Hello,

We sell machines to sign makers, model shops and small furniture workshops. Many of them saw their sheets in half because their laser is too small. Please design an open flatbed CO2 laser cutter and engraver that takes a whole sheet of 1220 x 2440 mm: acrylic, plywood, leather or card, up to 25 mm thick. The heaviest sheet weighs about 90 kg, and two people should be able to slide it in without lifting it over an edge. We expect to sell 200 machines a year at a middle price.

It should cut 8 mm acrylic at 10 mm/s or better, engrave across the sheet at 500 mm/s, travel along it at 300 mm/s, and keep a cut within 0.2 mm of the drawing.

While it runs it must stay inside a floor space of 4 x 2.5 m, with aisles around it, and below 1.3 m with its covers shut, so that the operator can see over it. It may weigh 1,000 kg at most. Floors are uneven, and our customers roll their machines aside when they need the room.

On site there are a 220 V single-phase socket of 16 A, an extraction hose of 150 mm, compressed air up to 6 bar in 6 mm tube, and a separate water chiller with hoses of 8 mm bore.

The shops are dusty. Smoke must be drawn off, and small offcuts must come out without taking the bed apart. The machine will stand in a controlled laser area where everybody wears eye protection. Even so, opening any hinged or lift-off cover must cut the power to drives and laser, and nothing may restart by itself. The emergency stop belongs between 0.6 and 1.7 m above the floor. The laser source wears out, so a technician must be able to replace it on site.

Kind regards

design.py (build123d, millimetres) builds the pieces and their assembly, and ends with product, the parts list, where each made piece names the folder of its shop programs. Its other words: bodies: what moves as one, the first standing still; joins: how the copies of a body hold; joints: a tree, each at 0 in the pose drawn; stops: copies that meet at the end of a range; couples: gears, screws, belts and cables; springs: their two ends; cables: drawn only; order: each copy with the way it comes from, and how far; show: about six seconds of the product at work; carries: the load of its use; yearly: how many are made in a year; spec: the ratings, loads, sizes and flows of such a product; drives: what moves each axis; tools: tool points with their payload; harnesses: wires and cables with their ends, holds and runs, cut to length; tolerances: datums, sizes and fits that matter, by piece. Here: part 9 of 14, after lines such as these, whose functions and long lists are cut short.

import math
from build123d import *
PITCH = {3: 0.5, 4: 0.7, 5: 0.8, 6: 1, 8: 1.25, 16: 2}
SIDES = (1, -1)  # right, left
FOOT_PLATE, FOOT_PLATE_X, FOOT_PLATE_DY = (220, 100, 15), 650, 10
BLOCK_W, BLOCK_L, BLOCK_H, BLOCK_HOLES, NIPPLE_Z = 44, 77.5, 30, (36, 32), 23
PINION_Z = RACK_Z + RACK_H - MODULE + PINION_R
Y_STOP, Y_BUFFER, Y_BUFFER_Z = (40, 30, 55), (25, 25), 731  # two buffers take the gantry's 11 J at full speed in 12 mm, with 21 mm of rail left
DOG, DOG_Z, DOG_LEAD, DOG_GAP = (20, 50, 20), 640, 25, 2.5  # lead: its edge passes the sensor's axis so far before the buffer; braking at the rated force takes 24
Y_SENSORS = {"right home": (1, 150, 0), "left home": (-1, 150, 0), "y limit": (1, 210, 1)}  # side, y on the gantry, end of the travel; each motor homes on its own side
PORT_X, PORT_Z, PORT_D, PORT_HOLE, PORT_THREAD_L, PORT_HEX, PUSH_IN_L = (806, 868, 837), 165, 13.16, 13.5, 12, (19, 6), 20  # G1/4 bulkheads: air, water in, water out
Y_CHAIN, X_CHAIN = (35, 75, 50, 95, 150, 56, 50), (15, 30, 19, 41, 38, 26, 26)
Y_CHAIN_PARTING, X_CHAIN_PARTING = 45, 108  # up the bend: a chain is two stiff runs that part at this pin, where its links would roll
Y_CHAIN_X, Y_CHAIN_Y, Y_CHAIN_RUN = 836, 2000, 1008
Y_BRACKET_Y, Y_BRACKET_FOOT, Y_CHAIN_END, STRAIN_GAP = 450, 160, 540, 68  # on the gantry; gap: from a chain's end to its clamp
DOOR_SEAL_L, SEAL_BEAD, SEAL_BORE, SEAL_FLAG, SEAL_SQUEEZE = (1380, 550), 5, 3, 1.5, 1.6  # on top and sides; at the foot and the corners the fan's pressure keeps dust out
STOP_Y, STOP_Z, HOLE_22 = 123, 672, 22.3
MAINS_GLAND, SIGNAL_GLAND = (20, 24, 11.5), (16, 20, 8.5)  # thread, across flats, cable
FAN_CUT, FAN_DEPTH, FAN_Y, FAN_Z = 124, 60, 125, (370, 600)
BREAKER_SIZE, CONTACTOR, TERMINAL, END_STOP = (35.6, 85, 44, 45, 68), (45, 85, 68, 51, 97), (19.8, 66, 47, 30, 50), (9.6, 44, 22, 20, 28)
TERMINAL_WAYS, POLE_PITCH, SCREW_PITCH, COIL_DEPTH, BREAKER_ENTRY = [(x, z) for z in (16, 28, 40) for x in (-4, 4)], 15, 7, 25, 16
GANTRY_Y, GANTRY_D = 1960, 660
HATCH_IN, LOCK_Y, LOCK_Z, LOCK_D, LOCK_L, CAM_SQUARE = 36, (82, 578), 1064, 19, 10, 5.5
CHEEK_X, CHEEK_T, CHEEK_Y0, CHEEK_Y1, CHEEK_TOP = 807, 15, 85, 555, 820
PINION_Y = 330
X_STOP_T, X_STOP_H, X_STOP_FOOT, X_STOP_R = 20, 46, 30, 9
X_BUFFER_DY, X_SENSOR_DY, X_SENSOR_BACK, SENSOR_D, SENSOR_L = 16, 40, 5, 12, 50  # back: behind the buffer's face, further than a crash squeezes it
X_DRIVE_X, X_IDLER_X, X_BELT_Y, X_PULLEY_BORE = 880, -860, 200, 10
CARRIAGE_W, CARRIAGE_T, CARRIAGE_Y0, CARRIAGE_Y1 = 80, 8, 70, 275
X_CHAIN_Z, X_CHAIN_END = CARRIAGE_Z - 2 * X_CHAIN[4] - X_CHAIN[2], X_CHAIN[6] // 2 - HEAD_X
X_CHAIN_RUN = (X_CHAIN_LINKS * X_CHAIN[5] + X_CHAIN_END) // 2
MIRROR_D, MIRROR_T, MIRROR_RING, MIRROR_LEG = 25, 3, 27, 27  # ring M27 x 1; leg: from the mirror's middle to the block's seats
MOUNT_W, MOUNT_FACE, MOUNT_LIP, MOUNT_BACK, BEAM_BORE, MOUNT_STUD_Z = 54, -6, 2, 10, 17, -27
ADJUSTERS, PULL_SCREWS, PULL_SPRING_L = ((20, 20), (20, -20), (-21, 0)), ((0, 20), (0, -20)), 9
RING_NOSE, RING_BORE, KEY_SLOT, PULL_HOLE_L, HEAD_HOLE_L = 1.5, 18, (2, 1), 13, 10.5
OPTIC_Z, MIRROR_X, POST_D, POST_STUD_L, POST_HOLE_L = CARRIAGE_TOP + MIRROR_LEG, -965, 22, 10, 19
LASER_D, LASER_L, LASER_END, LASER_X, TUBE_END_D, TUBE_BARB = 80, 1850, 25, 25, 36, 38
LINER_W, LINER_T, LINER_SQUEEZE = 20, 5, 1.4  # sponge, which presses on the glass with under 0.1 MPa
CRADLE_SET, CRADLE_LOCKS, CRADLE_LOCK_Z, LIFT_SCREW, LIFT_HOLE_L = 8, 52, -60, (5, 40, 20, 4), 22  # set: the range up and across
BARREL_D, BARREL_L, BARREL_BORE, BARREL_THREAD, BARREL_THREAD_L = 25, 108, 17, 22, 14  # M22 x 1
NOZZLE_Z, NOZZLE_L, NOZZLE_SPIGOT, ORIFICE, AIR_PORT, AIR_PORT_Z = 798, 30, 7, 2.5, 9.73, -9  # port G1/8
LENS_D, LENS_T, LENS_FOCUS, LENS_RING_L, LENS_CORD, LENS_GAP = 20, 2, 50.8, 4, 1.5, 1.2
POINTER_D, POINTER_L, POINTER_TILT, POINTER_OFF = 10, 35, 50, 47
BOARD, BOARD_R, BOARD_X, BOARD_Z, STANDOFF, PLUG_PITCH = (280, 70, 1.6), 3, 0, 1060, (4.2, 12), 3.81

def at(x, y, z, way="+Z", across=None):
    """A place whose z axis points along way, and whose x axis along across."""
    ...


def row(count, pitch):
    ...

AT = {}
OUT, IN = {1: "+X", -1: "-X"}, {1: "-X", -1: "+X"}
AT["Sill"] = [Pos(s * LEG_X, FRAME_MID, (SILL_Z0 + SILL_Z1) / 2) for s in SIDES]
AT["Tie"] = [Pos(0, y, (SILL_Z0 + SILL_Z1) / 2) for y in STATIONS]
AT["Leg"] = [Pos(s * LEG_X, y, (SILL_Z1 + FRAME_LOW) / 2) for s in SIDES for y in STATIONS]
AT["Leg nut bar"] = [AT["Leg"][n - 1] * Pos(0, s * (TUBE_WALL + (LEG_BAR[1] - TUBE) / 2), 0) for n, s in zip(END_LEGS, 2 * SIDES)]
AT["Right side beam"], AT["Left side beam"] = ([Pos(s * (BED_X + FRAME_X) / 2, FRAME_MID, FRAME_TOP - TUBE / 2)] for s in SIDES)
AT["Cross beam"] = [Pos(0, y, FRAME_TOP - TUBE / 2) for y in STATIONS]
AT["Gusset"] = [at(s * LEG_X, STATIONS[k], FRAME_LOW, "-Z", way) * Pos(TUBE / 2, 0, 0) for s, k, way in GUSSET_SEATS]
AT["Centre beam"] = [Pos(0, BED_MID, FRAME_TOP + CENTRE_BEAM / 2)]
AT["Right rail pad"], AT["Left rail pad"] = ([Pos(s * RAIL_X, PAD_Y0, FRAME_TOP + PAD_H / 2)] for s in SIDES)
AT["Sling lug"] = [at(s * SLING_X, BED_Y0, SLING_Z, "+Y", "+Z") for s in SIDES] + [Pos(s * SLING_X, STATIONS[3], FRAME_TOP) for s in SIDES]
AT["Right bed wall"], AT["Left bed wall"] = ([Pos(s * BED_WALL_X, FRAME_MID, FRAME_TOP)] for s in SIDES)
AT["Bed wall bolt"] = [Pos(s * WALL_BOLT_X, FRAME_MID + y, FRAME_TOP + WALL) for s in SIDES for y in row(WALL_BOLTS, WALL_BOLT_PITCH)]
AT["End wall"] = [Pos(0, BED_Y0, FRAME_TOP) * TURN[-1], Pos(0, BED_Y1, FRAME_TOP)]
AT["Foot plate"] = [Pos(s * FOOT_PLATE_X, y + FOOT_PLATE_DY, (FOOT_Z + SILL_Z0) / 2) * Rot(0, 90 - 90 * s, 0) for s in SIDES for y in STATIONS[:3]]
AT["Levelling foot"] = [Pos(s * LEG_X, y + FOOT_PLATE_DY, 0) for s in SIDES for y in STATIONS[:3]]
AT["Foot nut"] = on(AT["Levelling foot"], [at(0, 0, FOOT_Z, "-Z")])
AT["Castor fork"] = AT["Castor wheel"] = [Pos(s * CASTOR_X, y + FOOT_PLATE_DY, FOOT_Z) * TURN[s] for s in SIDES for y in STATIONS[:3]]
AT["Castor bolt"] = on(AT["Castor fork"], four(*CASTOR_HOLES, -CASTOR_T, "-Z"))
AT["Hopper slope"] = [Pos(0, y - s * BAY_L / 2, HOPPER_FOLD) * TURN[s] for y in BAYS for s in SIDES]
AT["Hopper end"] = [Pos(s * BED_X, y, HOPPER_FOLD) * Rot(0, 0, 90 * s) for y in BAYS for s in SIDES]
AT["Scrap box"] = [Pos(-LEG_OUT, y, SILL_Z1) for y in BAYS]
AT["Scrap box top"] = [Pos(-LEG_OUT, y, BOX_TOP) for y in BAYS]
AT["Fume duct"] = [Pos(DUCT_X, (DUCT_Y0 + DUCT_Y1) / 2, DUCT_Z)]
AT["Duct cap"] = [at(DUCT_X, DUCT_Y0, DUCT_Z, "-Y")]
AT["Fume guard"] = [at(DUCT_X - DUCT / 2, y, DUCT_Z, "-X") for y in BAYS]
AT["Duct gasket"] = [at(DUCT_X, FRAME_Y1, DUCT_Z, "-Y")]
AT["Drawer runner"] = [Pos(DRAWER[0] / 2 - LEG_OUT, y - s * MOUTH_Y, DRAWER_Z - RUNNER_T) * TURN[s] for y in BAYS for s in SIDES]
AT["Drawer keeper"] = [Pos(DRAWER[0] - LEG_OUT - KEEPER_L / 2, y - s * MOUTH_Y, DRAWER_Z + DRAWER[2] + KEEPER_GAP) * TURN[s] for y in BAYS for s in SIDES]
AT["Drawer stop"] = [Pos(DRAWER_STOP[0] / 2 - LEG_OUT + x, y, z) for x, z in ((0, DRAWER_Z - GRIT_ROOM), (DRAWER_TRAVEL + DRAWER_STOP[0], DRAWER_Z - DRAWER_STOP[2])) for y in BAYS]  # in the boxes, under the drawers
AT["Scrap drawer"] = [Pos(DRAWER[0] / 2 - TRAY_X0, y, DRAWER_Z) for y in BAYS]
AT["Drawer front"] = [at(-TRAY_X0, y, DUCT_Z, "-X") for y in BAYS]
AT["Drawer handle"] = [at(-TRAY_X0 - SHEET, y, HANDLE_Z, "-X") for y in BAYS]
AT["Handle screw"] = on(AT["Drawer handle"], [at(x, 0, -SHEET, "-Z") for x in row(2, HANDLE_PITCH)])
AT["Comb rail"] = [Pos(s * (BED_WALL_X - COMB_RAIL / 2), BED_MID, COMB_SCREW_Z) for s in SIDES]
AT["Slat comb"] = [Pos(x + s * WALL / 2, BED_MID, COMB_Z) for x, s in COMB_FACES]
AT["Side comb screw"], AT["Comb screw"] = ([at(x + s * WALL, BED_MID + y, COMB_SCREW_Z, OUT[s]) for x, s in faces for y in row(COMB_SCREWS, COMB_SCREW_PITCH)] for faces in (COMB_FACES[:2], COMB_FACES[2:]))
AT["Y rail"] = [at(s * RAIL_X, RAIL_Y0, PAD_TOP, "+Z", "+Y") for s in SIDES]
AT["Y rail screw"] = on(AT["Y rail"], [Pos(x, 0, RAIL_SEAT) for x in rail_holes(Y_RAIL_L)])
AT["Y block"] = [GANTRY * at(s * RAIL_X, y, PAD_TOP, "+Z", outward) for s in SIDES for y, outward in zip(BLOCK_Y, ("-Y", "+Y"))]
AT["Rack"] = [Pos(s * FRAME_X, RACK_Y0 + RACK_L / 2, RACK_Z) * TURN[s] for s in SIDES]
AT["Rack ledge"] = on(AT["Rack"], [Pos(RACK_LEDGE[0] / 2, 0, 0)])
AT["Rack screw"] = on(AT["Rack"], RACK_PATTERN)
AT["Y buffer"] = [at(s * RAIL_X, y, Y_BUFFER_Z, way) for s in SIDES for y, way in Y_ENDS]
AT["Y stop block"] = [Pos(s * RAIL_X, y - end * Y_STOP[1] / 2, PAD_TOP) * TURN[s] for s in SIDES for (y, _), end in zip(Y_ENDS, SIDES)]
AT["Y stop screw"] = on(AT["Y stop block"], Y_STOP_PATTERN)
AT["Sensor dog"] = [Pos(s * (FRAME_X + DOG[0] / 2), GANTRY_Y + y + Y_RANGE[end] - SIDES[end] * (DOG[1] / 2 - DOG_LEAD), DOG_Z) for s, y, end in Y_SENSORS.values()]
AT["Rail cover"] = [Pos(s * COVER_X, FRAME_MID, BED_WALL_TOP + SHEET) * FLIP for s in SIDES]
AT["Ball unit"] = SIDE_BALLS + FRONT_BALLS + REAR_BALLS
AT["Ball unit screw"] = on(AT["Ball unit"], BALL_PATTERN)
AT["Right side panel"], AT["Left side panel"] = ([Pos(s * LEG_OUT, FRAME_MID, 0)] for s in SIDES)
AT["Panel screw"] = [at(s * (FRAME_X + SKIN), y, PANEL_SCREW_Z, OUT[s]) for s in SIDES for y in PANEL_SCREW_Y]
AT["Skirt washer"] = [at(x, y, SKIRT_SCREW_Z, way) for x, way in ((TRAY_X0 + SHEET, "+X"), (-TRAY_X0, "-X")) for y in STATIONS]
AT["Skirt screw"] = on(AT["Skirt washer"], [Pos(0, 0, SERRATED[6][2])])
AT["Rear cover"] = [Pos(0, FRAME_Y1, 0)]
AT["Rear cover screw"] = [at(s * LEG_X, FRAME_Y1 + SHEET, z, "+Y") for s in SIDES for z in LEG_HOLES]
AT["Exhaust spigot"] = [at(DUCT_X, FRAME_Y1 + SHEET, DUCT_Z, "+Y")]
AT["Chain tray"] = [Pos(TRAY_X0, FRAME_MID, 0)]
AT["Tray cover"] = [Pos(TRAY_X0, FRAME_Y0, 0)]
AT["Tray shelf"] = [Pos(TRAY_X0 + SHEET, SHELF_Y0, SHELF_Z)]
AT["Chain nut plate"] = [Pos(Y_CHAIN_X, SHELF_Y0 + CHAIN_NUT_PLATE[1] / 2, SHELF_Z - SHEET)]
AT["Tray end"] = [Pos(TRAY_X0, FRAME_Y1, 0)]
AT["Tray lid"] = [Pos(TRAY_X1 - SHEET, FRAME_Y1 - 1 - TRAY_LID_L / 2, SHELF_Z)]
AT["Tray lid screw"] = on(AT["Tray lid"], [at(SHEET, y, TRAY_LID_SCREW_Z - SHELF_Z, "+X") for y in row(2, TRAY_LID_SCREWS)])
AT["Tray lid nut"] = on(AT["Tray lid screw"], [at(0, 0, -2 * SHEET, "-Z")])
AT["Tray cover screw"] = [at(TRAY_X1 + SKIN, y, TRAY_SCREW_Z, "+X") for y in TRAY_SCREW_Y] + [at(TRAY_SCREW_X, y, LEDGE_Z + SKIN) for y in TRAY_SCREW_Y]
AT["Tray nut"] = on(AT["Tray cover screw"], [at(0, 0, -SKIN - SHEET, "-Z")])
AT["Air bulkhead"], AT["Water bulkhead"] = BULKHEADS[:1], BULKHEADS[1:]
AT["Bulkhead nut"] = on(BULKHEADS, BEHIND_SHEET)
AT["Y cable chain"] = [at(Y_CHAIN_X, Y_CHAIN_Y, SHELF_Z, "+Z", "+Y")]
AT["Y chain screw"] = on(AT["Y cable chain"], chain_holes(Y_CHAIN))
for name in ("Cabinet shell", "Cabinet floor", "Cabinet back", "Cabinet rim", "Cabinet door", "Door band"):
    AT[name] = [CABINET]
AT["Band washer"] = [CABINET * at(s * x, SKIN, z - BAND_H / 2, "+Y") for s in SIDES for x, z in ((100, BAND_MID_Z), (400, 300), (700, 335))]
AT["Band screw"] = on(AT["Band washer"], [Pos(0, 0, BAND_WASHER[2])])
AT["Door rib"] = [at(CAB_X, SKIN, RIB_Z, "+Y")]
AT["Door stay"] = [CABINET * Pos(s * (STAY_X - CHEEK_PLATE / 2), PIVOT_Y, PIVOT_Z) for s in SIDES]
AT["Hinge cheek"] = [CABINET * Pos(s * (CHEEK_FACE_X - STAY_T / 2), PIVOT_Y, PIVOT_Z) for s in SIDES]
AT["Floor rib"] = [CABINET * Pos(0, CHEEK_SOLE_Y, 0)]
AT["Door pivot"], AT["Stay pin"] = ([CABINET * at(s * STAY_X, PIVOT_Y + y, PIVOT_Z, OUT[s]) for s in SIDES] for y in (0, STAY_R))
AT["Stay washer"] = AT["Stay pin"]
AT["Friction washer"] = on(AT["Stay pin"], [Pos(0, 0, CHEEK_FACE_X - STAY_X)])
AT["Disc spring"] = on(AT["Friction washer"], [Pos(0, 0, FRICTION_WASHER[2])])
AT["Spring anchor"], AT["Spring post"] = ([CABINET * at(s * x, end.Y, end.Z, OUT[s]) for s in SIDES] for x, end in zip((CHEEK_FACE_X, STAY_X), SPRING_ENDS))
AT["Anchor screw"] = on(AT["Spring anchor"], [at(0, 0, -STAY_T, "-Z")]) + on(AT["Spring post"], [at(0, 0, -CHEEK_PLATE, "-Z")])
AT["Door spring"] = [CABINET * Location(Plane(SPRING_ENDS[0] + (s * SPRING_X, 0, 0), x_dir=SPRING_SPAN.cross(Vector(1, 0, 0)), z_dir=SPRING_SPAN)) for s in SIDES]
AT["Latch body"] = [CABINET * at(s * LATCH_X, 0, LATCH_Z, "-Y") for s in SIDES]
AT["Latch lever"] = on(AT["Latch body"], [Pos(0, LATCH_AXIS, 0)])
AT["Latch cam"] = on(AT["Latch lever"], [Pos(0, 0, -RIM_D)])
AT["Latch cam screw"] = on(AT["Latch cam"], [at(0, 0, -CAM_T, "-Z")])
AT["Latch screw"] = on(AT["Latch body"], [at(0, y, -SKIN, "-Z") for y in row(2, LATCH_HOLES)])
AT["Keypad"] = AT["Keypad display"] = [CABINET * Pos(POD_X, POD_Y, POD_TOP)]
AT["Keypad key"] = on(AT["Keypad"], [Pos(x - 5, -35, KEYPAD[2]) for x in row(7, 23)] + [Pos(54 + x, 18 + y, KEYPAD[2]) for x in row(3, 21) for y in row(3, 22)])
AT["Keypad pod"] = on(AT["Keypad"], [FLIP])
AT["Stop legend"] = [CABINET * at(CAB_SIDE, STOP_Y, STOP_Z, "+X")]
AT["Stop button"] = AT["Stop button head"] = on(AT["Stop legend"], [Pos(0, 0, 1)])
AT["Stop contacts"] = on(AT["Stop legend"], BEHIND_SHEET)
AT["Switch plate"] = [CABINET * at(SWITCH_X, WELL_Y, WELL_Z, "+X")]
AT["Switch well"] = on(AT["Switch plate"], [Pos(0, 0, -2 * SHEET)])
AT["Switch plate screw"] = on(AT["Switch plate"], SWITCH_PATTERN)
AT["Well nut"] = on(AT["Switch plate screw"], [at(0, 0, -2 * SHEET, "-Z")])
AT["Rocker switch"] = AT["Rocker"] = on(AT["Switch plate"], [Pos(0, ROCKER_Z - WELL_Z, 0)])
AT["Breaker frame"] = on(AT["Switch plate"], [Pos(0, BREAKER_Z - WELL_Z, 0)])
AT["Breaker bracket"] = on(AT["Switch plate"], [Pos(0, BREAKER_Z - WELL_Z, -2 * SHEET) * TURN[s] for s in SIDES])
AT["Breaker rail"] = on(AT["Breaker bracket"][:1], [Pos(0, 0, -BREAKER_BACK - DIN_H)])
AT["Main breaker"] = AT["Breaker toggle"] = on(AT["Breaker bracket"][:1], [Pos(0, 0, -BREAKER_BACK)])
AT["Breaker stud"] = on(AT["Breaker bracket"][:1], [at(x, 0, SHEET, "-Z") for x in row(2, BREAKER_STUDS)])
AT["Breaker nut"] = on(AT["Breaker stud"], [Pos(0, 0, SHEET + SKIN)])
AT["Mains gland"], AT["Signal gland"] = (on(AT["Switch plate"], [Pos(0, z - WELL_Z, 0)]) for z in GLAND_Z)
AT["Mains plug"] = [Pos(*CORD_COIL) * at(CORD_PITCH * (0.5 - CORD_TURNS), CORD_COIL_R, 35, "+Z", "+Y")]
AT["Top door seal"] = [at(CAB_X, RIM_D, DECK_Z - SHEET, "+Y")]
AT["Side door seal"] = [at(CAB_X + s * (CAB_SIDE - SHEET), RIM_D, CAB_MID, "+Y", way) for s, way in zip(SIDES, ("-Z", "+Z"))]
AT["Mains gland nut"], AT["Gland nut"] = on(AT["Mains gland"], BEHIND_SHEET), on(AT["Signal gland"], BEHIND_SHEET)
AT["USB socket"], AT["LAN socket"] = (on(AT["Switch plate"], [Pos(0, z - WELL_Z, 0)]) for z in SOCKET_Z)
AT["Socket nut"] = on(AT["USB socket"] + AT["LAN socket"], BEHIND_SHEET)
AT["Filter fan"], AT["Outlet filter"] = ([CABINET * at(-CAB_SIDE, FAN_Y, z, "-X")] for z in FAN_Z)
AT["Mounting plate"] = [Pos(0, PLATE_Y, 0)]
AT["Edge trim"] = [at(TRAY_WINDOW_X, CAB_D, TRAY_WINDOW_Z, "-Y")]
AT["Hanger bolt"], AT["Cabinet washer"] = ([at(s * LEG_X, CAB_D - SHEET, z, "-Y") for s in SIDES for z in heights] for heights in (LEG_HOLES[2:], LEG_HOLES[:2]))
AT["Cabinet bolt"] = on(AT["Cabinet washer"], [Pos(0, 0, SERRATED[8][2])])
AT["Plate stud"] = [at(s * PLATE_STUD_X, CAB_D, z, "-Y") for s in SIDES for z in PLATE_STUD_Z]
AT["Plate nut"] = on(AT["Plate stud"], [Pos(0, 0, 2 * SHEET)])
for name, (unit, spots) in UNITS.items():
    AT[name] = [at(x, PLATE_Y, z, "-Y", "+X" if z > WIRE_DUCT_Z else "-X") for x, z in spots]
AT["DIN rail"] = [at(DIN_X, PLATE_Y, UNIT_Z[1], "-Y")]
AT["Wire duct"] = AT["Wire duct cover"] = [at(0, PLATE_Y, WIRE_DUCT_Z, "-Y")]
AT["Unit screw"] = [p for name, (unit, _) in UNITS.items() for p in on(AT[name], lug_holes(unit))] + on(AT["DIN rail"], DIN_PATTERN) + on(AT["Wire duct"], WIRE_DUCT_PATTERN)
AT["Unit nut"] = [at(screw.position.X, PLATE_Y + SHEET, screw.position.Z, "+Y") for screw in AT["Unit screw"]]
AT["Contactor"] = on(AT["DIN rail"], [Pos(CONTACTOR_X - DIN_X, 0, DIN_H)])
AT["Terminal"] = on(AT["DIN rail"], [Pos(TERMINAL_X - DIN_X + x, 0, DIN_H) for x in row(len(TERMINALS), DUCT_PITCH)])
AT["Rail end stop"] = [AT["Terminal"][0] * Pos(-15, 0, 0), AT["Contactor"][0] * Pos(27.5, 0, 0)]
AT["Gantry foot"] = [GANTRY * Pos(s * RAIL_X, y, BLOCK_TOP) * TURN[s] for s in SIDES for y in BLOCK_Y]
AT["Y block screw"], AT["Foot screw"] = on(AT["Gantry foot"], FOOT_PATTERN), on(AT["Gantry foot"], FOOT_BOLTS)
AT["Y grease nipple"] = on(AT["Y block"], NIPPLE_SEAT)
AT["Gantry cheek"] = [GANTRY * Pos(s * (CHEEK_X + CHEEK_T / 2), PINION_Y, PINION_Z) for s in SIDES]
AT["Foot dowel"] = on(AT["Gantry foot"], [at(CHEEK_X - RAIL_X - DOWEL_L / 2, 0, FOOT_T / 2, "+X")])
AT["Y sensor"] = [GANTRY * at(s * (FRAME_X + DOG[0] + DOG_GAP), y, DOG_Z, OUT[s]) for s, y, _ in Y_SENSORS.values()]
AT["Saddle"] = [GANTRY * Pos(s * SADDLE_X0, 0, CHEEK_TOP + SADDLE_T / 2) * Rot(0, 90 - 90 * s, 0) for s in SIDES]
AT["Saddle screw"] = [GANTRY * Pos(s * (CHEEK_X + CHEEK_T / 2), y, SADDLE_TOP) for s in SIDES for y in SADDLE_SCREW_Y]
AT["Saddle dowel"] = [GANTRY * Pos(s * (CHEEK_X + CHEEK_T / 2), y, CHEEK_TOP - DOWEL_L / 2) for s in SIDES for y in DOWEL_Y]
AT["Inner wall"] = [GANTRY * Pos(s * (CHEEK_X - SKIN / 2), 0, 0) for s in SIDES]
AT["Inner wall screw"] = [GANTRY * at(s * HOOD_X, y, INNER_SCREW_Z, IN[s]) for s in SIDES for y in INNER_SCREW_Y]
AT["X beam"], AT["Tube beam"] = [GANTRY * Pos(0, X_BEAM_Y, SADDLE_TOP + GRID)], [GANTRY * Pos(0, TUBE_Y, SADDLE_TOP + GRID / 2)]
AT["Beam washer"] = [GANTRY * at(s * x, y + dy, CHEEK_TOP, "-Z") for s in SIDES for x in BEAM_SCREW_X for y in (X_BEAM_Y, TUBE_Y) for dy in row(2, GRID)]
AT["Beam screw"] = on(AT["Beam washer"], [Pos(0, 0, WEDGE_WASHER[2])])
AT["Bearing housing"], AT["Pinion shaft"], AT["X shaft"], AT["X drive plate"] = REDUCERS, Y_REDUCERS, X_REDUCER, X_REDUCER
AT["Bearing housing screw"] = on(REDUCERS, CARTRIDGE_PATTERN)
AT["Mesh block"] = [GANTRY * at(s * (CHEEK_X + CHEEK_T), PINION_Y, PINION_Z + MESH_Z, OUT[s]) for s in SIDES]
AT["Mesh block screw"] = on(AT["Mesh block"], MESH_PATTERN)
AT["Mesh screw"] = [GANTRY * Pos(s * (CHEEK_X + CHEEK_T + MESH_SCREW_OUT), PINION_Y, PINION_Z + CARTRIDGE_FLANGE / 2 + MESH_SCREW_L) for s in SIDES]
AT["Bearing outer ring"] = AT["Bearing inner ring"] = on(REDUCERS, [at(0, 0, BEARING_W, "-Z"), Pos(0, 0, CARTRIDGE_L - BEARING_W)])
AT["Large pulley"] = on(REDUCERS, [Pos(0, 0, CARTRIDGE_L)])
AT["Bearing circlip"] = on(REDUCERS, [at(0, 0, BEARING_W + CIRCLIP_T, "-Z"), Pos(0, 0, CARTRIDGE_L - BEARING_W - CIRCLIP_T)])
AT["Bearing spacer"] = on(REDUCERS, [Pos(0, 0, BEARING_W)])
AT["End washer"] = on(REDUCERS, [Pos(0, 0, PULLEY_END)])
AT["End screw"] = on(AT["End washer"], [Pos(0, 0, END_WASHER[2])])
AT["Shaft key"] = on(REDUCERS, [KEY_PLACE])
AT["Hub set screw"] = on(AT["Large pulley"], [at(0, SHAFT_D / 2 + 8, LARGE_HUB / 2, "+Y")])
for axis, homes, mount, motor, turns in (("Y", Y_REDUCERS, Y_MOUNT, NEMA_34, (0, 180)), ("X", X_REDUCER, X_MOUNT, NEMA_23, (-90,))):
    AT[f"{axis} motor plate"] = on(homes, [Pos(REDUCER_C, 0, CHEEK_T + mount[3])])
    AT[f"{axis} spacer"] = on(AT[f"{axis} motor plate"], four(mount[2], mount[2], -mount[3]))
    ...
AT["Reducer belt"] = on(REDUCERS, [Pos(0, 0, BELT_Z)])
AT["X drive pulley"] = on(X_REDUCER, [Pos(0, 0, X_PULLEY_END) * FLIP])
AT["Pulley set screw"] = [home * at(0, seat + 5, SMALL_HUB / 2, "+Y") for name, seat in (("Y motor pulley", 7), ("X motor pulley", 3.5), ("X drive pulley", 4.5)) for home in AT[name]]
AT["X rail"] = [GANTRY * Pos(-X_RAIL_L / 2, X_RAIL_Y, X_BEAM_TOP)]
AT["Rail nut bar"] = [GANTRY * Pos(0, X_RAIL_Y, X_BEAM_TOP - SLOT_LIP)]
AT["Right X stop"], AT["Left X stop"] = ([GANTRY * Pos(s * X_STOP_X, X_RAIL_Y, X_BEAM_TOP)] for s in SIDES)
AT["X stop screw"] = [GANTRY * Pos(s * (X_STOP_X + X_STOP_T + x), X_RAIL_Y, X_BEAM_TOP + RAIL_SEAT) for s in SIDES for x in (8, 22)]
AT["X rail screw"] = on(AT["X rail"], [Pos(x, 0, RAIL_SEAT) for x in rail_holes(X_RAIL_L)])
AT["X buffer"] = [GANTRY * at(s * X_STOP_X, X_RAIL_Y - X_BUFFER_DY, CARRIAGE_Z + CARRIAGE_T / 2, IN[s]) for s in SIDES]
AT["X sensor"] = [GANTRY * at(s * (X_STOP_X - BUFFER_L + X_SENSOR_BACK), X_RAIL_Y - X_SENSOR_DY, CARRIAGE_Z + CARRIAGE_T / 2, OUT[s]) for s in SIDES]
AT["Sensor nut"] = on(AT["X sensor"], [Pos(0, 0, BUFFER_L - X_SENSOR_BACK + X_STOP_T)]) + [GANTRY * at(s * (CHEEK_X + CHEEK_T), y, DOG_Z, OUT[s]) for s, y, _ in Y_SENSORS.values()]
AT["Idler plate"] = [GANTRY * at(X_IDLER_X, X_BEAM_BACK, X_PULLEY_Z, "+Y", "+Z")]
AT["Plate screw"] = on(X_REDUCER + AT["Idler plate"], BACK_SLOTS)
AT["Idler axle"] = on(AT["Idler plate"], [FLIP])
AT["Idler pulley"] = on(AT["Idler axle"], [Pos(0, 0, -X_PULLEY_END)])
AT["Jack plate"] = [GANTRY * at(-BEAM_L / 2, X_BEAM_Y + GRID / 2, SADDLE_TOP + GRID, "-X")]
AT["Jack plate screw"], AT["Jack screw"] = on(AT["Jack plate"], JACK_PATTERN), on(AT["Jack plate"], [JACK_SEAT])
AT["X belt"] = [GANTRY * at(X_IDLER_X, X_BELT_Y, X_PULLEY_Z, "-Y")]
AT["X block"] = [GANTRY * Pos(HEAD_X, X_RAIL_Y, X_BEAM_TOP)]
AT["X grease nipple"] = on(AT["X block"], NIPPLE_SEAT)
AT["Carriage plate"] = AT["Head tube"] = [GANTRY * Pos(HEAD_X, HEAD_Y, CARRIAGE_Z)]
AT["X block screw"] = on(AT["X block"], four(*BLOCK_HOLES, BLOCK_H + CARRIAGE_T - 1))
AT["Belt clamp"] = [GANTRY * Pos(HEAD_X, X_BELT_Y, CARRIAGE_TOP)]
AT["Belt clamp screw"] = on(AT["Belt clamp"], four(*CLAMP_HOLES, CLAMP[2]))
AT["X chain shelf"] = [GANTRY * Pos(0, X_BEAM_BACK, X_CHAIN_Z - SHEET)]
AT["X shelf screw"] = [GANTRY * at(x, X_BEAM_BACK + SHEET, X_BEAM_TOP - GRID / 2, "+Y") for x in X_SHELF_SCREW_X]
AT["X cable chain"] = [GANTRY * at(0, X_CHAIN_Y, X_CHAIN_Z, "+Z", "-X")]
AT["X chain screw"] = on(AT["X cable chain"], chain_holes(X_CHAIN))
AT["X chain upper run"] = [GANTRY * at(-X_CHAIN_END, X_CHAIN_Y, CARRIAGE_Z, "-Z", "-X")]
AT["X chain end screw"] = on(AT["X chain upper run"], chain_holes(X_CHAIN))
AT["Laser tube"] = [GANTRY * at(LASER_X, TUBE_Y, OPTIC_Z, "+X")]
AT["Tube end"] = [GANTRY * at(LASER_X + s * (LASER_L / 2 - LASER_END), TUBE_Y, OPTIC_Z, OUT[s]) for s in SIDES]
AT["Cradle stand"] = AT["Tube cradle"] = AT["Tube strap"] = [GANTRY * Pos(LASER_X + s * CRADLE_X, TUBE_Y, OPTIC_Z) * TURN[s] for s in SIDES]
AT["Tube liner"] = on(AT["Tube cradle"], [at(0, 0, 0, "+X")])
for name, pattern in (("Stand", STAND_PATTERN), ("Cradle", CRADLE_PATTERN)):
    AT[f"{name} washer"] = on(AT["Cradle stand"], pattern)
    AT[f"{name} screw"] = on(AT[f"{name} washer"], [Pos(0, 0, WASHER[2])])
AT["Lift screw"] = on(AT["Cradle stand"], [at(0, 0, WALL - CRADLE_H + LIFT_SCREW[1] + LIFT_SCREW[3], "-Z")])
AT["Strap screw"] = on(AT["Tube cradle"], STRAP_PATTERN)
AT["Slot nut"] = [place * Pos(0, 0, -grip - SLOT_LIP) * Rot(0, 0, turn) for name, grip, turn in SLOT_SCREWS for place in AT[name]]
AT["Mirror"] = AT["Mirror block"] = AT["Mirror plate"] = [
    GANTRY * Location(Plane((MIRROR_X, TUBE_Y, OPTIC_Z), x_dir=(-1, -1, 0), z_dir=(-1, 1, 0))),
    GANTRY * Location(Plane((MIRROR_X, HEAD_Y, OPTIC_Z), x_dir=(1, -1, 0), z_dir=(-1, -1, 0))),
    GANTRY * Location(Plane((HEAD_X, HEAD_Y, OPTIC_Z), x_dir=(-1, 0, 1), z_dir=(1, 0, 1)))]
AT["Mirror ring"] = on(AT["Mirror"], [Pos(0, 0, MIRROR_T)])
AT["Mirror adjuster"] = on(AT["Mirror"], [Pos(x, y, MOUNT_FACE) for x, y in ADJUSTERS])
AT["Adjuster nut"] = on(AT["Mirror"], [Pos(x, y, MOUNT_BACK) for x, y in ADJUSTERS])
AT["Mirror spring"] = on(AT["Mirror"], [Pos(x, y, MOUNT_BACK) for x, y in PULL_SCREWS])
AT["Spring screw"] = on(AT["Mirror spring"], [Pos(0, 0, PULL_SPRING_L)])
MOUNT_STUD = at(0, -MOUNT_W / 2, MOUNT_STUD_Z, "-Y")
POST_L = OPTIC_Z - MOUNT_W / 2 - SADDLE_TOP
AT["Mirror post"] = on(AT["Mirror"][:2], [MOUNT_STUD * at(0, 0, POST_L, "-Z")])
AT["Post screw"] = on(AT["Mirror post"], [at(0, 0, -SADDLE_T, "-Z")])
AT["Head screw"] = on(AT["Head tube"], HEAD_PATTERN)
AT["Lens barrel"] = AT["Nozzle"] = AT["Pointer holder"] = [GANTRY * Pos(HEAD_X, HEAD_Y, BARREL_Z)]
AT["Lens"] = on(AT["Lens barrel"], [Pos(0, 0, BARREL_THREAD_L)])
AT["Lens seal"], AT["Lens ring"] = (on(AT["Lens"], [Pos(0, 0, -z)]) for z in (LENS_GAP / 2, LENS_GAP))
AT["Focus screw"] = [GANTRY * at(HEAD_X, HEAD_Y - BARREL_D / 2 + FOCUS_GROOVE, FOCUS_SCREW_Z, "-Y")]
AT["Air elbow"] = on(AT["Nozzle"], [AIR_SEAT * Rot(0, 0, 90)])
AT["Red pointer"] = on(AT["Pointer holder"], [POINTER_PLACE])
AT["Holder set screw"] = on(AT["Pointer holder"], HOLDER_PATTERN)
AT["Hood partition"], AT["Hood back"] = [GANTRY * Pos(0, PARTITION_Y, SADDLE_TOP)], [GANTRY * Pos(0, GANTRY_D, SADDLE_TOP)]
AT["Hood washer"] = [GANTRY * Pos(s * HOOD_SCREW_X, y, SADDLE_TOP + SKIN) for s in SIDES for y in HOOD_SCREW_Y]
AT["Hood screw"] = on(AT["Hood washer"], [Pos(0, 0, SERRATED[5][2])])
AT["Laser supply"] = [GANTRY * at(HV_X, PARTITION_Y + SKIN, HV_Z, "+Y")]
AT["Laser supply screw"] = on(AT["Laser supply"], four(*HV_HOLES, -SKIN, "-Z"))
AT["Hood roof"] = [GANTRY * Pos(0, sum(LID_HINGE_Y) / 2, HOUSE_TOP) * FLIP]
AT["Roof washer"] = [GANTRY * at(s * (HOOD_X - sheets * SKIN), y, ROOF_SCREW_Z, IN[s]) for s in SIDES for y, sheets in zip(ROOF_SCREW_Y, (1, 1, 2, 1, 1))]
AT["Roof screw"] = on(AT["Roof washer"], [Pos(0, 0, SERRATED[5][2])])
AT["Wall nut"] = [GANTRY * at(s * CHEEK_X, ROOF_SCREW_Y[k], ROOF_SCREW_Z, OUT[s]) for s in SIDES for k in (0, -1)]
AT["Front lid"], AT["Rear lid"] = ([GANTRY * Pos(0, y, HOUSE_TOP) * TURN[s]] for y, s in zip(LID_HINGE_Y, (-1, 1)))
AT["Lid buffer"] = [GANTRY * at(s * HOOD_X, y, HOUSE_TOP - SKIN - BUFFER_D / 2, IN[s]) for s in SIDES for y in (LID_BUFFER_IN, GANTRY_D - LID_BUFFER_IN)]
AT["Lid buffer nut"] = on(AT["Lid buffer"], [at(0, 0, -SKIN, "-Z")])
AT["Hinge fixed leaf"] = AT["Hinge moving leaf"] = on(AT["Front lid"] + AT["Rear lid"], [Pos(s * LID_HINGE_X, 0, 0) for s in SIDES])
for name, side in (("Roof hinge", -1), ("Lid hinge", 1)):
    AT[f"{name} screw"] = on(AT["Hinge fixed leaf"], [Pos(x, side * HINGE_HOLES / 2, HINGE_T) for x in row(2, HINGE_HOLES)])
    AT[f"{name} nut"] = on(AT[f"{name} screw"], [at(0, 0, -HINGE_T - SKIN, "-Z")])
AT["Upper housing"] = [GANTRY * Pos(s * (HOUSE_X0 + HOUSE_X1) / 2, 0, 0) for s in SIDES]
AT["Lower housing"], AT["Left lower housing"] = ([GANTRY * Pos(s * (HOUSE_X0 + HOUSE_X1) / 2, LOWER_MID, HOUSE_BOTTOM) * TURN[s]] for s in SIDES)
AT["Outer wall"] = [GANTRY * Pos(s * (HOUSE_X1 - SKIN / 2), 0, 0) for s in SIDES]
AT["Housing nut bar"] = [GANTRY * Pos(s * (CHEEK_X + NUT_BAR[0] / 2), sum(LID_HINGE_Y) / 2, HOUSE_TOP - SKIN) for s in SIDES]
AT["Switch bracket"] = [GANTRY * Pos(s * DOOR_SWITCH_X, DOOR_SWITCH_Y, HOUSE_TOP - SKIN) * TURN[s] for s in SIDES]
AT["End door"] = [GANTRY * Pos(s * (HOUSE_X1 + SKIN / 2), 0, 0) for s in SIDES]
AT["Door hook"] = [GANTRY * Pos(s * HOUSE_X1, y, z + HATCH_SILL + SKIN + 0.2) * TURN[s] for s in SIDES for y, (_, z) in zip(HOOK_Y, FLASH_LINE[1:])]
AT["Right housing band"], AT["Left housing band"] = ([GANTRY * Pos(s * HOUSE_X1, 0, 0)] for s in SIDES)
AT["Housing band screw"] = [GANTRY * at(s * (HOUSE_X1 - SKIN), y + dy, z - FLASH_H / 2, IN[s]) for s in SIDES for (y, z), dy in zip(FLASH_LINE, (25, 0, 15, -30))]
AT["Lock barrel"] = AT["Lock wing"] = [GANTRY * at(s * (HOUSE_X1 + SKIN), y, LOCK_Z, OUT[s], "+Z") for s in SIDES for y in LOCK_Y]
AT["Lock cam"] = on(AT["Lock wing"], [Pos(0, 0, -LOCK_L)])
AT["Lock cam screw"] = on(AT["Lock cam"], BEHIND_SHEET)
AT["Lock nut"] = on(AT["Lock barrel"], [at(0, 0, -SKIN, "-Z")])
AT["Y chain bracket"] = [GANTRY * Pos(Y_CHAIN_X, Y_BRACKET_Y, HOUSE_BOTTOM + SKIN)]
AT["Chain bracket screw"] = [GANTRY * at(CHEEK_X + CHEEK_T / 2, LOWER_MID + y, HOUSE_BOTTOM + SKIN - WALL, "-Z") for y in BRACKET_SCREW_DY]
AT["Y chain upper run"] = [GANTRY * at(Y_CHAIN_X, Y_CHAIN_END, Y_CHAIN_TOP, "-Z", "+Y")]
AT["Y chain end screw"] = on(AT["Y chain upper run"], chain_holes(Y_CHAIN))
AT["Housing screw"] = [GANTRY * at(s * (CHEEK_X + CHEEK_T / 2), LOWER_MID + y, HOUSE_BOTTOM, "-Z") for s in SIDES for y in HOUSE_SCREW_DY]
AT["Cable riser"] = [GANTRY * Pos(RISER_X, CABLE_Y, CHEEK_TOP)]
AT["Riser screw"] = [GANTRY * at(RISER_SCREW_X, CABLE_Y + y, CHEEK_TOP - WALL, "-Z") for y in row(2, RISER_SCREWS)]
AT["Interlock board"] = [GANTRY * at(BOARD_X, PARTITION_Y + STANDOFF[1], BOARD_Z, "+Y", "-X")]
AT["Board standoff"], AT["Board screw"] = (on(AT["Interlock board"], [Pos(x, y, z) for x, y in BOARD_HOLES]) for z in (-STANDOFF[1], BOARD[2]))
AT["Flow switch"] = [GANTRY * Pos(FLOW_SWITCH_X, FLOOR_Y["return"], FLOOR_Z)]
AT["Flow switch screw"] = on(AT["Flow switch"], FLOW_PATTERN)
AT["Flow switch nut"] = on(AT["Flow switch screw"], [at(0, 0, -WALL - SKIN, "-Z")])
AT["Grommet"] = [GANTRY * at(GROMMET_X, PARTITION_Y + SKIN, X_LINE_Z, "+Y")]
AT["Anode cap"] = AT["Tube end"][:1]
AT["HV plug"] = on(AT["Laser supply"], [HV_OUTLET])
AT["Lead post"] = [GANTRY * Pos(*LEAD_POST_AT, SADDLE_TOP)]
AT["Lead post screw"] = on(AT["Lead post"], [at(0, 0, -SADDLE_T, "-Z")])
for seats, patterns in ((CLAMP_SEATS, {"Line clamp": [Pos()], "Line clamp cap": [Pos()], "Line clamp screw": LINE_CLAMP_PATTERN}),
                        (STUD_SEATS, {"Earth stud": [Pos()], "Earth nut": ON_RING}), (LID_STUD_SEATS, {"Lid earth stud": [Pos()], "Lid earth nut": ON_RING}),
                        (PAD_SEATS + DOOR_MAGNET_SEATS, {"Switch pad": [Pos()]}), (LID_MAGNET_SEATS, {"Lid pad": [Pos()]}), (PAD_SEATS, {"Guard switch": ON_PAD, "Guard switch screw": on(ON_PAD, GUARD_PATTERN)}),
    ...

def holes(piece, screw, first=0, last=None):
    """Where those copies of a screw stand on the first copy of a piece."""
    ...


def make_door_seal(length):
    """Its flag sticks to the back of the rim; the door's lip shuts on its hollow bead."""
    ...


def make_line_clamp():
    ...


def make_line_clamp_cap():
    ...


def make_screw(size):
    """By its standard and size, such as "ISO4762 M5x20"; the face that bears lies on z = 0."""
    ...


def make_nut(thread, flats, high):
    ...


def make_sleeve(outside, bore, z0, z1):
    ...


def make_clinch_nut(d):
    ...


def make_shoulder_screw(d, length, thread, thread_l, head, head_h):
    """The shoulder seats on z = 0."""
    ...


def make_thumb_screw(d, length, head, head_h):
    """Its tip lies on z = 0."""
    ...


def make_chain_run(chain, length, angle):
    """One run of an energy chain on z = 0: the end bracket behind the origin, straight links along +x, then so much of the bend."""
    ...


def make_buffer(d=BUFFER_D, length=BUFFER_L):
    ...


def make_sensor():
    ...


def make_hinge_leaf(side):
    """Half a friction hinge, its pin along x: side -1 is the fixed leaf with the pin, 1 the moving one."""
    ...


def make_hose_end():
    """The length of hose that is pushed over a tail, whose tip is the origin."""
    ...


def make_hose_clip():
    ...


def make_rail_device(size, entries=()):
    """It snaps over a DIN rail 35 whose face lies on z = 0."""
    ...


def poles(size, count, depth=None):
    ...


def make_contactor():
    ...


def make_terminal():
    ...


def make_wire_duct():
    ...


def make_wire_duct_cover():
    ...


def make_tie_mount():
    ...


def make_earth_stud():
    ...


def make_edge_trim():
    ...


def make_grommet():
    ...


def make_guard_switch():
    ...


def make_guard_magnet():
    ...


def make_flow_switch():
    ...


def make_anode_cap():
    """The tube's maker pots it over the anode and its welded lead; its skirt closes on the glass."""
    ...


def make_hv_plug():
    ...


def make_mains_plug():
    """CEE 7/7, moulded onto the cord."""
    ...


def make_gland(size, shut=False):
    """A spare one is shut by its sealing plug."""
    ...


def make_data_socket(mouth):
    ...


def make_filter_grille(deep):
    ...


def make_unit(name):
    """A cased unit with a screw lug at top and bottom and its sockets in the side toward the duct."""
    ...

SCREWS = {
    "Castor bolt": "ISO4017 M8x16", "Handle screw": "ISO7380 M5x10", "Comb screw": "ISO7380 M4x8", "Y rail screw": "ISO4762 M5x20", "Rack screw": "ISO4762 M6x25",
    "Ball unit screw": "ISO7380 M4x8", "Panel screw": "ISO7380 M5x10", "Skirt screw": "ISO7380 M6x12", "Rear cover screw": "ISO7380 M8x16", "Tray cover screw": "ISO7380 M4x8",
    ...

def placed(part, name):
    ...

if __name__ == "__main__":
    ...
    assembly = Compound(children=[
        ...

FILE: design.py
        *placed(make_chain_run(Y_CHAIN, Y_CHAIN_Y + Y_CHAIN_RUN - GANTRY_Y - Y_CHAIN_END, 180 - Y_CHAIN_PARTING), "Y chain upper run"),  # Y chain upper run
        *placed(make_chain_run(X_CHAIN, X_CHAIN_RUN, X_CHAIN_PARTING), "X cable chain"),  # X cable chain
        *placed(make_chain_run(X_CHAIN, X_CHAIN_RUN - X_CHAIN_END, 180 - X_CHAIN_PARTING), "X chain upper run"),  # X chain upper run
        *placed(make_line_clamp(), "Line clamp"),  # Line clamp
        *placed(make_line_clamp_cap(), "Line clamp cap"),  # Line clamp cap
        *placed(make_buffer(*Y_BUFFER), "Y buffer"),  # Y buffer
        *placed(make_buffer(), "X buffer"),  # X buffer
        *placed(make_sensor(), "Y sensor"),  # Y sensor
        *placed(make_sensor(), "X sensor"),  # X sensor
        *placed(make_nut(SENSOR_D, 17, 4), "Sensor nut"),  # Sensor nut
        *placed(make_hinge_leaf(-1), "Hinge fixed leaf"),  # Hinge fixed leaf
        *placed(make_hinge_leaf(1), "Hinge moving leaf"),  # Hinge moving leaf
        *placed(make_clinch_nut(5), "Roof hinge nut"),  # Roof hinge nut
        *placed(make_clinch_nut(4), "Tray nut"),  # Tray nut
        *placed(make_clinch_nut(4), "Tray lid nut"),  # Tray lid nut
        *placed(make_clinch_nut(5), "Wall nut"),  # Wall nut
        *placed(make_clinch_nut(4), "Well nut"),  # Well nut
        *placed(make_clinch_nut(4), "Unit nut"),  # Unit nut
        *placed(make_clinch_nut(5), "Lid hinge nut"),  # Lid hinge nut
        *placed(make_nut(16, 24, 14.8), "Foot nut"),  # Foot nut
        *placed(make_nut(PORT_D, 17, 5), "Bulkhead nut"),  # Bulkhead nut
        *placed(make_nut(16, 22, 5), "Gland nut"),  # Gland nut
        *placed(make_nut(20, 24, 4), "Mains gland nut"),  # Mains gland nut
        *placed(make_nut(22, 26, 4), "Socket nut"),  # Socket nut
        *placed(make_nut(LOCK_D, 22, 3), "Lock nut"),  # Lock nut
        *placed(make_nut(4, 7, 3.2), "Breaker nut"),  # Breaker nut
        *placed(make_sleeve(4, 0, 0, 10), "Breaker stud"),  # Breaker stud
        *placed(make_sleeve(6, 0, 0, 16), "Plate stud"),  # Plate stud
        *placed(make_nut(6, 10, 5.2), "Plate nut"),  # Plate nut
        *placed(make_shoulder_screw(6, 5, 5, 6, 10, 4.5), "Door pivot"),  # Door pivot
        *placed(make_shoulder_screw(6, 6, 5, 6, 10, 4.5), "Stay pin"),  # Stay pin
        *placed(make_shoulder_screw(X_PULLEY_BORE, 30.2, 8, 13, 16, 7), "Idler axle"),  # Idler axle
        *placed(make_sleeve(MIRROR_D, 0, 0, MIRROR_T), "Mirror"),  # Mirror
        *placed(make_thumb_screw(5, 22, 12, 8), "Mirror adjuster"),  # Mirror adjuster
        *placed(make_sleeve(11, 5, 0, 3), "Adjuster nut"),  # Adjuster nut
        *placed(make_thumb_screw(5, 12, 16, 7), "Focus screw"),  # Focus screw
        *placed(make_thumb_screw(*LIFT_SCREW), "Lift screw"),  # Lift screw
        *placed(make_sleeve(POINTER_D, 0, 0, POINTER_L), "Red pointer"),  # Red pointer
        *placed(make_sleeve(LASER_D + 2 * LINER_T, LASER_D, *row(2, LINER_W)), "Tube liner"),  # Tube liner
        *placed(make_sleeve(60, HOLE_22, 0, 1), "Stop legend"),  # Stop legend
        *placed(make_rail_device(BREAKER_SIZE, poles(BREAKER_SIZE, 2, BREAKER_ENTRY)), "Main breaker"),  # Main breaker
        *placed(make_contactor(), "Contactor"),  # Contactor
        *placed(make_terminal(), "Terminal"),  # Terminal
        *placed(make_rail_device(END_STOP), "Rail end stop"),  # Rail end stop
        *placed(make_wire_duct(), "Wire duct"),  # Wire duct
        *placed(make_wire_duct_cover(), "Wire duct cover"),  # Wire duct cover
        *placed(make_tie_mount(), "Tie mount"),  # Tie mount
        *placed(make_earth_stud(), "Earth stud"),  # Earth stud
        *placed(make_nut(6, 10, 5.2), "Earth nut"),  # Earth nut
        *placed(make_earth_stud(), "Lid earth stud"),  # Lid earth stud
        *placed(make_nut(6, 10, 5.2), "Lid earth nut"),  # Lid earth nut
        *placed(make_grommet(), "Grommet"),  # Grommet
        *placed(make_edge_trim(), "Edge trim"),  # Edge trim
        *placed(make_guard_switch(), "Guard switch"),  # Guard switch
        *placed(make_guard_magnet(), "Guard magnet"),  # Guard magnet
        *placed(make_flow_switch(), "Flow switch"),  # Flow switch
        *placed(make_hose_end(), "Hose end"),  # Hose end
        *placed(make_hose_clip(), "Hose clip"),  # Hose clip
        *placed(make_nut(4, 7, 3.2), "Flow switch nut"),  # Flow switch nut
        *placed(make_anode_cap(), "Anode cap"),  # Anode cap
        *placed(make_hv_plug(), "HV plug"),  # HV plug
        *placed(make_sleeve(STANDOFF[0], 3, 0, STANDOFF[1]), "Board standoff"),  # Board standoff
        *placed(make_gland(MAINS_GLAND), "Mains gland"),  # Mains gland
        *placed(make_gland(SIGNAL_GLAND, shut=True), "Signal gland"),  # Signal gland
        *placed(make_door_seal(DOOR_SEAL_L[0]), "Top door seal"),  # Top door seal
        *placed(make_door_seal(DOOR_SEAL_L[1]), "Side door seal"),  # Side door seal
        *placed(make_mains_plug(), "Mains plug"),  # Mains plug
        *placed(make_data_socket((12.5, 5.2)), "USB socket"),  # USB socket
        *placed(make_data_socket((12, 7)), "LAN socket"),  # LAN socket
        *placed(make_filter_grille(FAN_DEPTH), "Filter fan"),  # Filter fan
        *placed(make_filter_grille(20), "Outlet filter"),  # Outlet filter
        *placed(make_unit("Controller"), "Controller"),  # Controller
        *placed(make_unit("Safety relay"), "Safety relay"),  # Safety relay
        *placed(make_unit("Stepper driver"), "Stepper driver"),  # Stepper driver
        *placed(make_unit("Motor supply"), "Motor supply"),  # Motor supply
        *placed(make_unit("Control supply"), "Control supply"),  # Control supply
        *placed(make_unit("Mains filter"), "Mains filter"),  # Mains filter
        *placed(make_screw(SCREWS["Castor bolt"]), "Castor bolt"),  # Castor bolt
        *placed(make_screw(SCREWS["Handle screw"]), "Handle screw"),  # Handle screw
        *placed(make_screw(SCREWS["Comb screw"]), "Comb screw"),  # Comb screw
        *placed(make_screw(SCREWS["Y rail screw"]), "Y rail screw"),  # Y rail screw
        *placed(make_screw(SCREWS["Rack screw"]), "Rack screw"),  # Rack screw
        *placed(make_screw(SCREWS["Ball unit screw"]), "Ball unit screw"),  # Ball unit screw
        *placed(make_screw(SCREWS["Panel screw"]), "Panel screw"),  # Panel screw
        *placed(make_screw(SCREWS["Skirt screw"]), "Skirt screw"),  # Skirt screw
        *placed(make_screw(SCREWS["Rear cover screw"]), "Rear cover screw"),  # Rear cover screw
        *placed(make_screw(SCREWS["Tray cover screw"]), "Tray cover screw"),  # Tray cover screw
        *placed(make_screw(SCREWS["Y chain screw"]), "Y chain screw"),  # Y chain screw
        *placed(make_screw(SCREWS["Y chain end screw"]), "Y chain end screw"),  # Y chain end screw
        *placed(make_screw(SCREWS["Band screw"]), "Band screw"),  # Band screw
        *placed(make_screw(SCREWS["Latch screw"]), "Latch screw"),  # Latch screw
        *placed(make_screw(SCREWS["Anchor screw"]), "Anchor screw"),  # Anchor screw
        *placed(make_screw(SCREWS["Switch plate screw"]), "Switch plate screw"),  # Switch plate screw
        *placed(make_screw(SCREWS["Cabinet bolt"]), "Cabinet bolt"),  # Cabinet bolt
        *placed(make_screw(SCREWS["Unit screw"]), "Unit screw"),  # Unit screw
        *placed(make_screw(SCREWS["Y block screw"]), "Y block screw"),  # Y block screw
        *placed(make_screw(SCREWS["Foot screw"]), "Foot screw"),  # Foot screw
        *placed(make_screw(SCREWS["Saddle screw"]), "Saddle screw"),  # Saddle screw
        *placed(make_screw(SCREWS["Inner wall screw"]), "Inner wall screw"),  # Inner wall screw
        *placed(make_screw(SCREWS["Beam screw"]), "Beam screw"),  # Beam screw
        *placed(make_screw(SCREWS["Bearing housing screw"]), "Bearing housing screw"),  # Bearing housing screw
        *placed(make_screw(SCREWS["Hub set screw"]), "Hub set screw"),  # Hub set screw
        *placed(make_screw(SCREWS["Pulley set screw"]), "Pulley set screw"),  # Pulley set screw
        *placed(make_screw(SCREWS["Y spacer screw"]), "Y spacer screw"),  # Y spacer screw
        *placed(make_screw(SCREWS["X spacer screw"]), "X spacer screw"),  # X spacer screw
        *placed(make_screw(SCREWS["Y motor screw"]), "Y motor screw"),  # Y motor screw
        *placed(make_screw(SCREWS["X motor screw"]), "X motor screw"),  # X motor screw
        *placed(make_screw(SCREWS["X rail screw"]), "X rail screw"),  # X rail screw
        *placed(make_screw(SCREWS["X stop screw"]), "X stop screw"),  # X stop screw
        *placed(make_screw(SCREWS["Plate screw"]), "Plate screw"),  # Plate screw
        *placed(make_screw(SCREWS["X block screw"]), "X block screw"),  # X block screw
        *placed(make_screw(SCREWS["Belt clamp screw"]), "Belt clamp screw"),  # Belt clamp screw
        *placed(make_screw(SCREWS["X shelf screw"]), "X shelf screw"),  # X shelf screw
        *placed(make_screw(SCREWS["X chain screw"]), "X chain screw"),  # X chain screw
        *placed(make_screw(SCREWS["X chain end screw"]), "X chain end screw"),  # X chain end screw
        *placed(make_screw(SCREWS["Cradle screw"]), "Cradle screw"),  # Cradle screw
        *placed(make_screw(SCREWS["Stand screw"]), "Stand screw"),  # Stand screw
        *placed(make_screw(SCREWS["Strap screw"]), "Strap screw"),  # Strap screw
        *placed(make_screw(SCREWS["Spring screw"]), "Spring screw"),  # Spring screw
        *placed(make_screw(SCREWS["Post screw"]), "Post screw"),  # Post screw
        *placed(make_screw(SCREWS["Head screw"]), "Head screw"),  # Head screw
        *placed(make_screw(SCREWS["Holder set screw"]), "Holder set screw"),  # Holder set screw
        *placed(make_screw(SCREWS["Hood screw"]), "Hood screw"),  # Hood screw
        *placed(make_screw(SCREWS["Laser supply screw"]), "Laser supply screw"),  # Laser supply screw
        *placed(make_screw(SCREWS["Roof screw"]), "Roof screw"),  # Roof screw
        *placed(make_screw(SCREWS["Roof hinge screw"]), "Roof hinge screw"),  # Roof hinge screw
        *placed(make_screw(SCREWS["Lid hinge screw"]), "Lid hinge screw"),  # Lid hinge screw
        *placed(make_screw(SCREWS["Housing band screw"]), "Housing band screw"),  # Housing band screw
        *placed(make_screw(SCREWS["Housing screw"]), "Housing screw"),  # Housing screw
        *placed(make_screw(SCREWS["Latch cam screw"]), "Latch cam screw"),  # Latch cam screw
        *placed(make_screw(SCREWS["Lock cam screw"]), "Lock cam screw"),  # Lock cam screw
        *placed(make_screw(SCREWS["Riser screw"]), "Riser screw"),  # Riser screw
        *placed(make_screw(SCREWS["Line clamp screw"]), "Line clamp screw"),  # Line clamp screw
        *placed(make_screw(SCREWS["Guard switch screw"]), "Guard switch screw"),  # Guard switch screw
        *placed(make_screw(SCREWS["Flow switch screw"]), "Flow switch screw"),  # Flow switch screw
        *placed(make_screw(SCREWS["Board screw"]), "Board screw"),  # Board screw
        *placed(make_screw(SCREWS["End screw"]), "End screw"),  # End screw
        *placed(make_screw(SCREWS["Jack plate screw"]), "Jack plate screw"),  # Jack plate screw
        *placed(make_screw(SCREWS["Jack screw"]), "Jack screw"),  # Jack screw
        *placed(make_screw(SCREWS["Bed wall bolt"]), "Bed wall bolt"),  # Bed wall bolt
        *placed(make_screw(SCREWS["Side comb screw"]), "Side comb screw"),  # Side comb screw
        *placed(make_screw(SCREWS["Y stop screw"]), "Y stop screw"),  # Y stop screw
        *placed(make_screw(SCREWS["Tray lid screw"]), "Tray lid screw"),  # Tray lid screw
        *placed(make_screw(SCREWS["Hanger bolt"]), "Hanger bolt"),  # Hanger bolt
        *placed(make_screw(SCREWS["Mesh block screw"]), "Mesh block screw"),  # Mesh block screw
        *placed(make_screw(SCREWS["Mesh screw"]), "Mesh screw"),  # Mesh screw
        *placed(make_screw(SCREWS["Chain bracket screw"]), "Chain bracket screw"),  # Chain bracket screw
        *placed(make_screw(SCREWS["Lead post screw"]), "Lead post screw"),  # Lead post screw
        *placed(make_screw(SCREWS["Magnet screw"]), "Magnet screw"),  # Magnet screw
    ])

# ================================================================ Pieces
def copies(*names):
    """Every copy of these pieces."""
    return [f"{name}-{k + 1}" for name in names for k in range(len(AT[name]))]


def share(name, part, parts):
    """The copies that belong to one of several like units: part 0 of 2 is the right side."""
    count = len(AT[name]) // parts
    return copies(name)[part * count:(part + 1) * count]


def place_of(copy):
    name, number = copy.rsplit("-", 1)
    return AT[name][int(number) - 1]


def xyz(vector):
    return [round(v, 4) + 0 for v in vector]


def thread(d, z0, z1, places=(Pos(),), pitch=None, male=False):
    return [{"male": male, "d": d, "pitch": pitch or PITCH[d], "from": xyz((p * Pos(0, 0, z0)).position), "to": xyz((p * Pos(0, 0, z1)).position)} for p in places]


def stud(d, z0, z1, pitch=None):
    return thread(d, z0, z1, pitch=pitch, male=True)


def bought(title, material, finish, grams, threads=None, **more):
    return {"bought": title, "material": material, "finish": finish, "grams": grams, **({"threads": threads} if threads else {}), **more}


BLACK, DARK, PALE, GREEN = "#202026 paint", "#48474f paint", "#cbc9c8 paint", "#5fd01e paint"
STEEL, SHEET_STEEL, ALLOY = "mild steel S235", "steel DC01", "aluminium 6061-T6"
BED_WALLS, SIDE_PANELS = ("Right bed wall", "Left bed wall"), ("Right side panel", "Left side panel")
RAIL_PADS, LOWER_HOUSINGS = ("Right rail pad", "Left rail pad"), ("Lower housing", "Left lower housing")
MADE = {
    (STEEL, BLACK): ["Sill", "Tie", "Leg", "Leg nut bar", "Right side beam", "Left side beam", "Cross beam", "Centre beam", *RAIL_PADS, "Sling lug", "Gusset", *BED_WALLS, "End wall",
                     "Foot plate", "Fume duct", "Y stop block", "Sensor dog", "Y chain bracket", "Cable riser", "Switch pad", "Cradle stand", "Slat comb",
                     "Rack ledge", "Comb rail", "Drawer runner", "Drawer stop"],
    (STEEL, PALE): ["Cabinet rim", "Hinge cheek", "Floor rib", "Exhaust spigot", "Chain nut plate"],
    (STEEL, DARK): ["Door stay", "Housing nut bar", "Switch bracket"],
    (STEEL, "steel"): ["Rail nut bar"],
    (STEEL, "blackened steel"): ["Bearing spacer", "Spring post", "Spring anchor", "Mesh block"],
    (SHEET_STEEL, BLACK): ["Hopper slope", "Hopper end", "Scrap box", "Scrap box top", "Duct cap", "Fume guard", "Inner wall", "Hood partition", "X chain shelf", "Drawer keeper"],
    (SHEET_STEEL, PALE): ["Scrap drawer", "Drawer front", *SIDE_PANELS, "Rear cover", "Chain tray", "Tray shelf", "Tray end", "Cabinet shell", "Cabinet floor", "Cabinet back",
                          "Keypad pod", "Hood back", "Hood roof", "Tray lid"],
    (SHEET_STEEL, DARK): ["Tray cover", "Cabinet door", "Door rib", "Upper housing", *LOWER_HOUSINGS, "Outer wall", "End door", "Door hook"],
    (SHEET_STEEL, GREEN): ["Rail cover", "Switch well", "Switch plate"],
    ("galvanised steel DX51D", "zinc steel"): ["Mounting plate", "Breaker bracket"],
    ("acrylic", "#5fd01e plastic"): ["Door band", "Right housing band", "Left housing band"],
    ("aluminium 5052-H32", PALE): ["Front lid", "Rear lid"],
    ("aluminium 6063-T6", PALE): ["Lid pad"],
    ("aluminium 6063-T6", "aluminium"): ["X beam", "Tube beam"],
    (ALLOY, "aluminium"): ["Bearing housing", "Y motor plate", "X motor plate", "Y spacer", "X spacer", "X drive plate", "Idler plate", "Jack plate", "Belt clamp", "Saddle", "Lens ring"],
    (ALLOY, "black anodised aluminium"): ["Gantry foot", "Gantry cheek", "Lens barrel", "Right X stop", "Left X stop", "Carriage plate", "Mirror block", "Mirror plate", "Mirror post", "Head tube",
                                          "Pointer holder", "Tube cradle", "Tube strap"],
    ("steel C45", "blackened steel"): ["Pinion shaft", "X shaft"],
    ("brass C360", "brass"): ["Nozzle", "Mirror ring"],
    ("acetal (POM)", "black plastic"): ["Line clamp", "Line clamp cap", "Lead post"],
    ("foam", "black rubber"): ["Duct gasket"],
    ("FR4", "green plastic"): ["Interlock board"],
}
PIECES = {name: {"folder": name.lower().replace(" ", "_"), "material": material, "finish": finish} for (material, finish), names in MADE.items() for name in names}
for name, threads in {"Mirror post": stud(6, POST_L, POST_L + 9), "Mirror block": thread(6, 0, -POST_STUD_L - 2, [MOUNT_STUD]),
                      "Mirror ring": stud(MIRROR_RING, RING_NOSE, MOUNT_BACK - MIRROR_T, 1), "Foot plate": thread(16, 0, -FOOT_PLATE[2], holes("Foot plate", "Foot nut", 0, 1)),
                      "Mirror plate": thread(MIRROR_RING, MOUNT_BACK, MIRROR_T, pitch=1) + thread(5, MOUNT_BACK, -MOUNT_LIP, [Pos(x, y, 0) for x, y in ADJUSTERS], 0.5),
                      "Gantry cheek": thread(SENSOR_D, -CHEEK_T / 2, CHEEK_T / 2, [at(0, y - PINION_Y, DOG_Z - PINION_Z, "+X") for s, y, _ in Y_SENSORS.values() if s > 0], 1),
                      **{name: thread(SENSOR_D, 0, X_STOP_T, [at(0, -X_SENSOR_DY, BLOCK_H + CARRIAGE_T / 2, OUT[s])], 1) for s, name in zip(SIDES, ("Right X stop", "Left X stop"))},
                      "Lens ring": stud(BARREL_THREAD, -LENS_RING_L, 0, 1), "Nozzle": stud(BARREL_THREAD, 0, NOZZLE_SPIGOT, 1), "Lens barrel": thread(BARREL_THREAD, 0, BARREL_THREAD_L + 0.5, pitch=1)}.items():
    PIECES[name]["threads"] = threads
PIECES |= {name: {"bought": size} for name, size in SCREWS.items()}
for name in ("Ball unit screw", "Rack screw", "Y rail screw", "X rail screw", "Panel screw", "Tray cover screw", "Switch plate screw", "Roof hinge screw", "Lid hinge screw"):
    PIECES[name]["finish"] = "blackened steel"
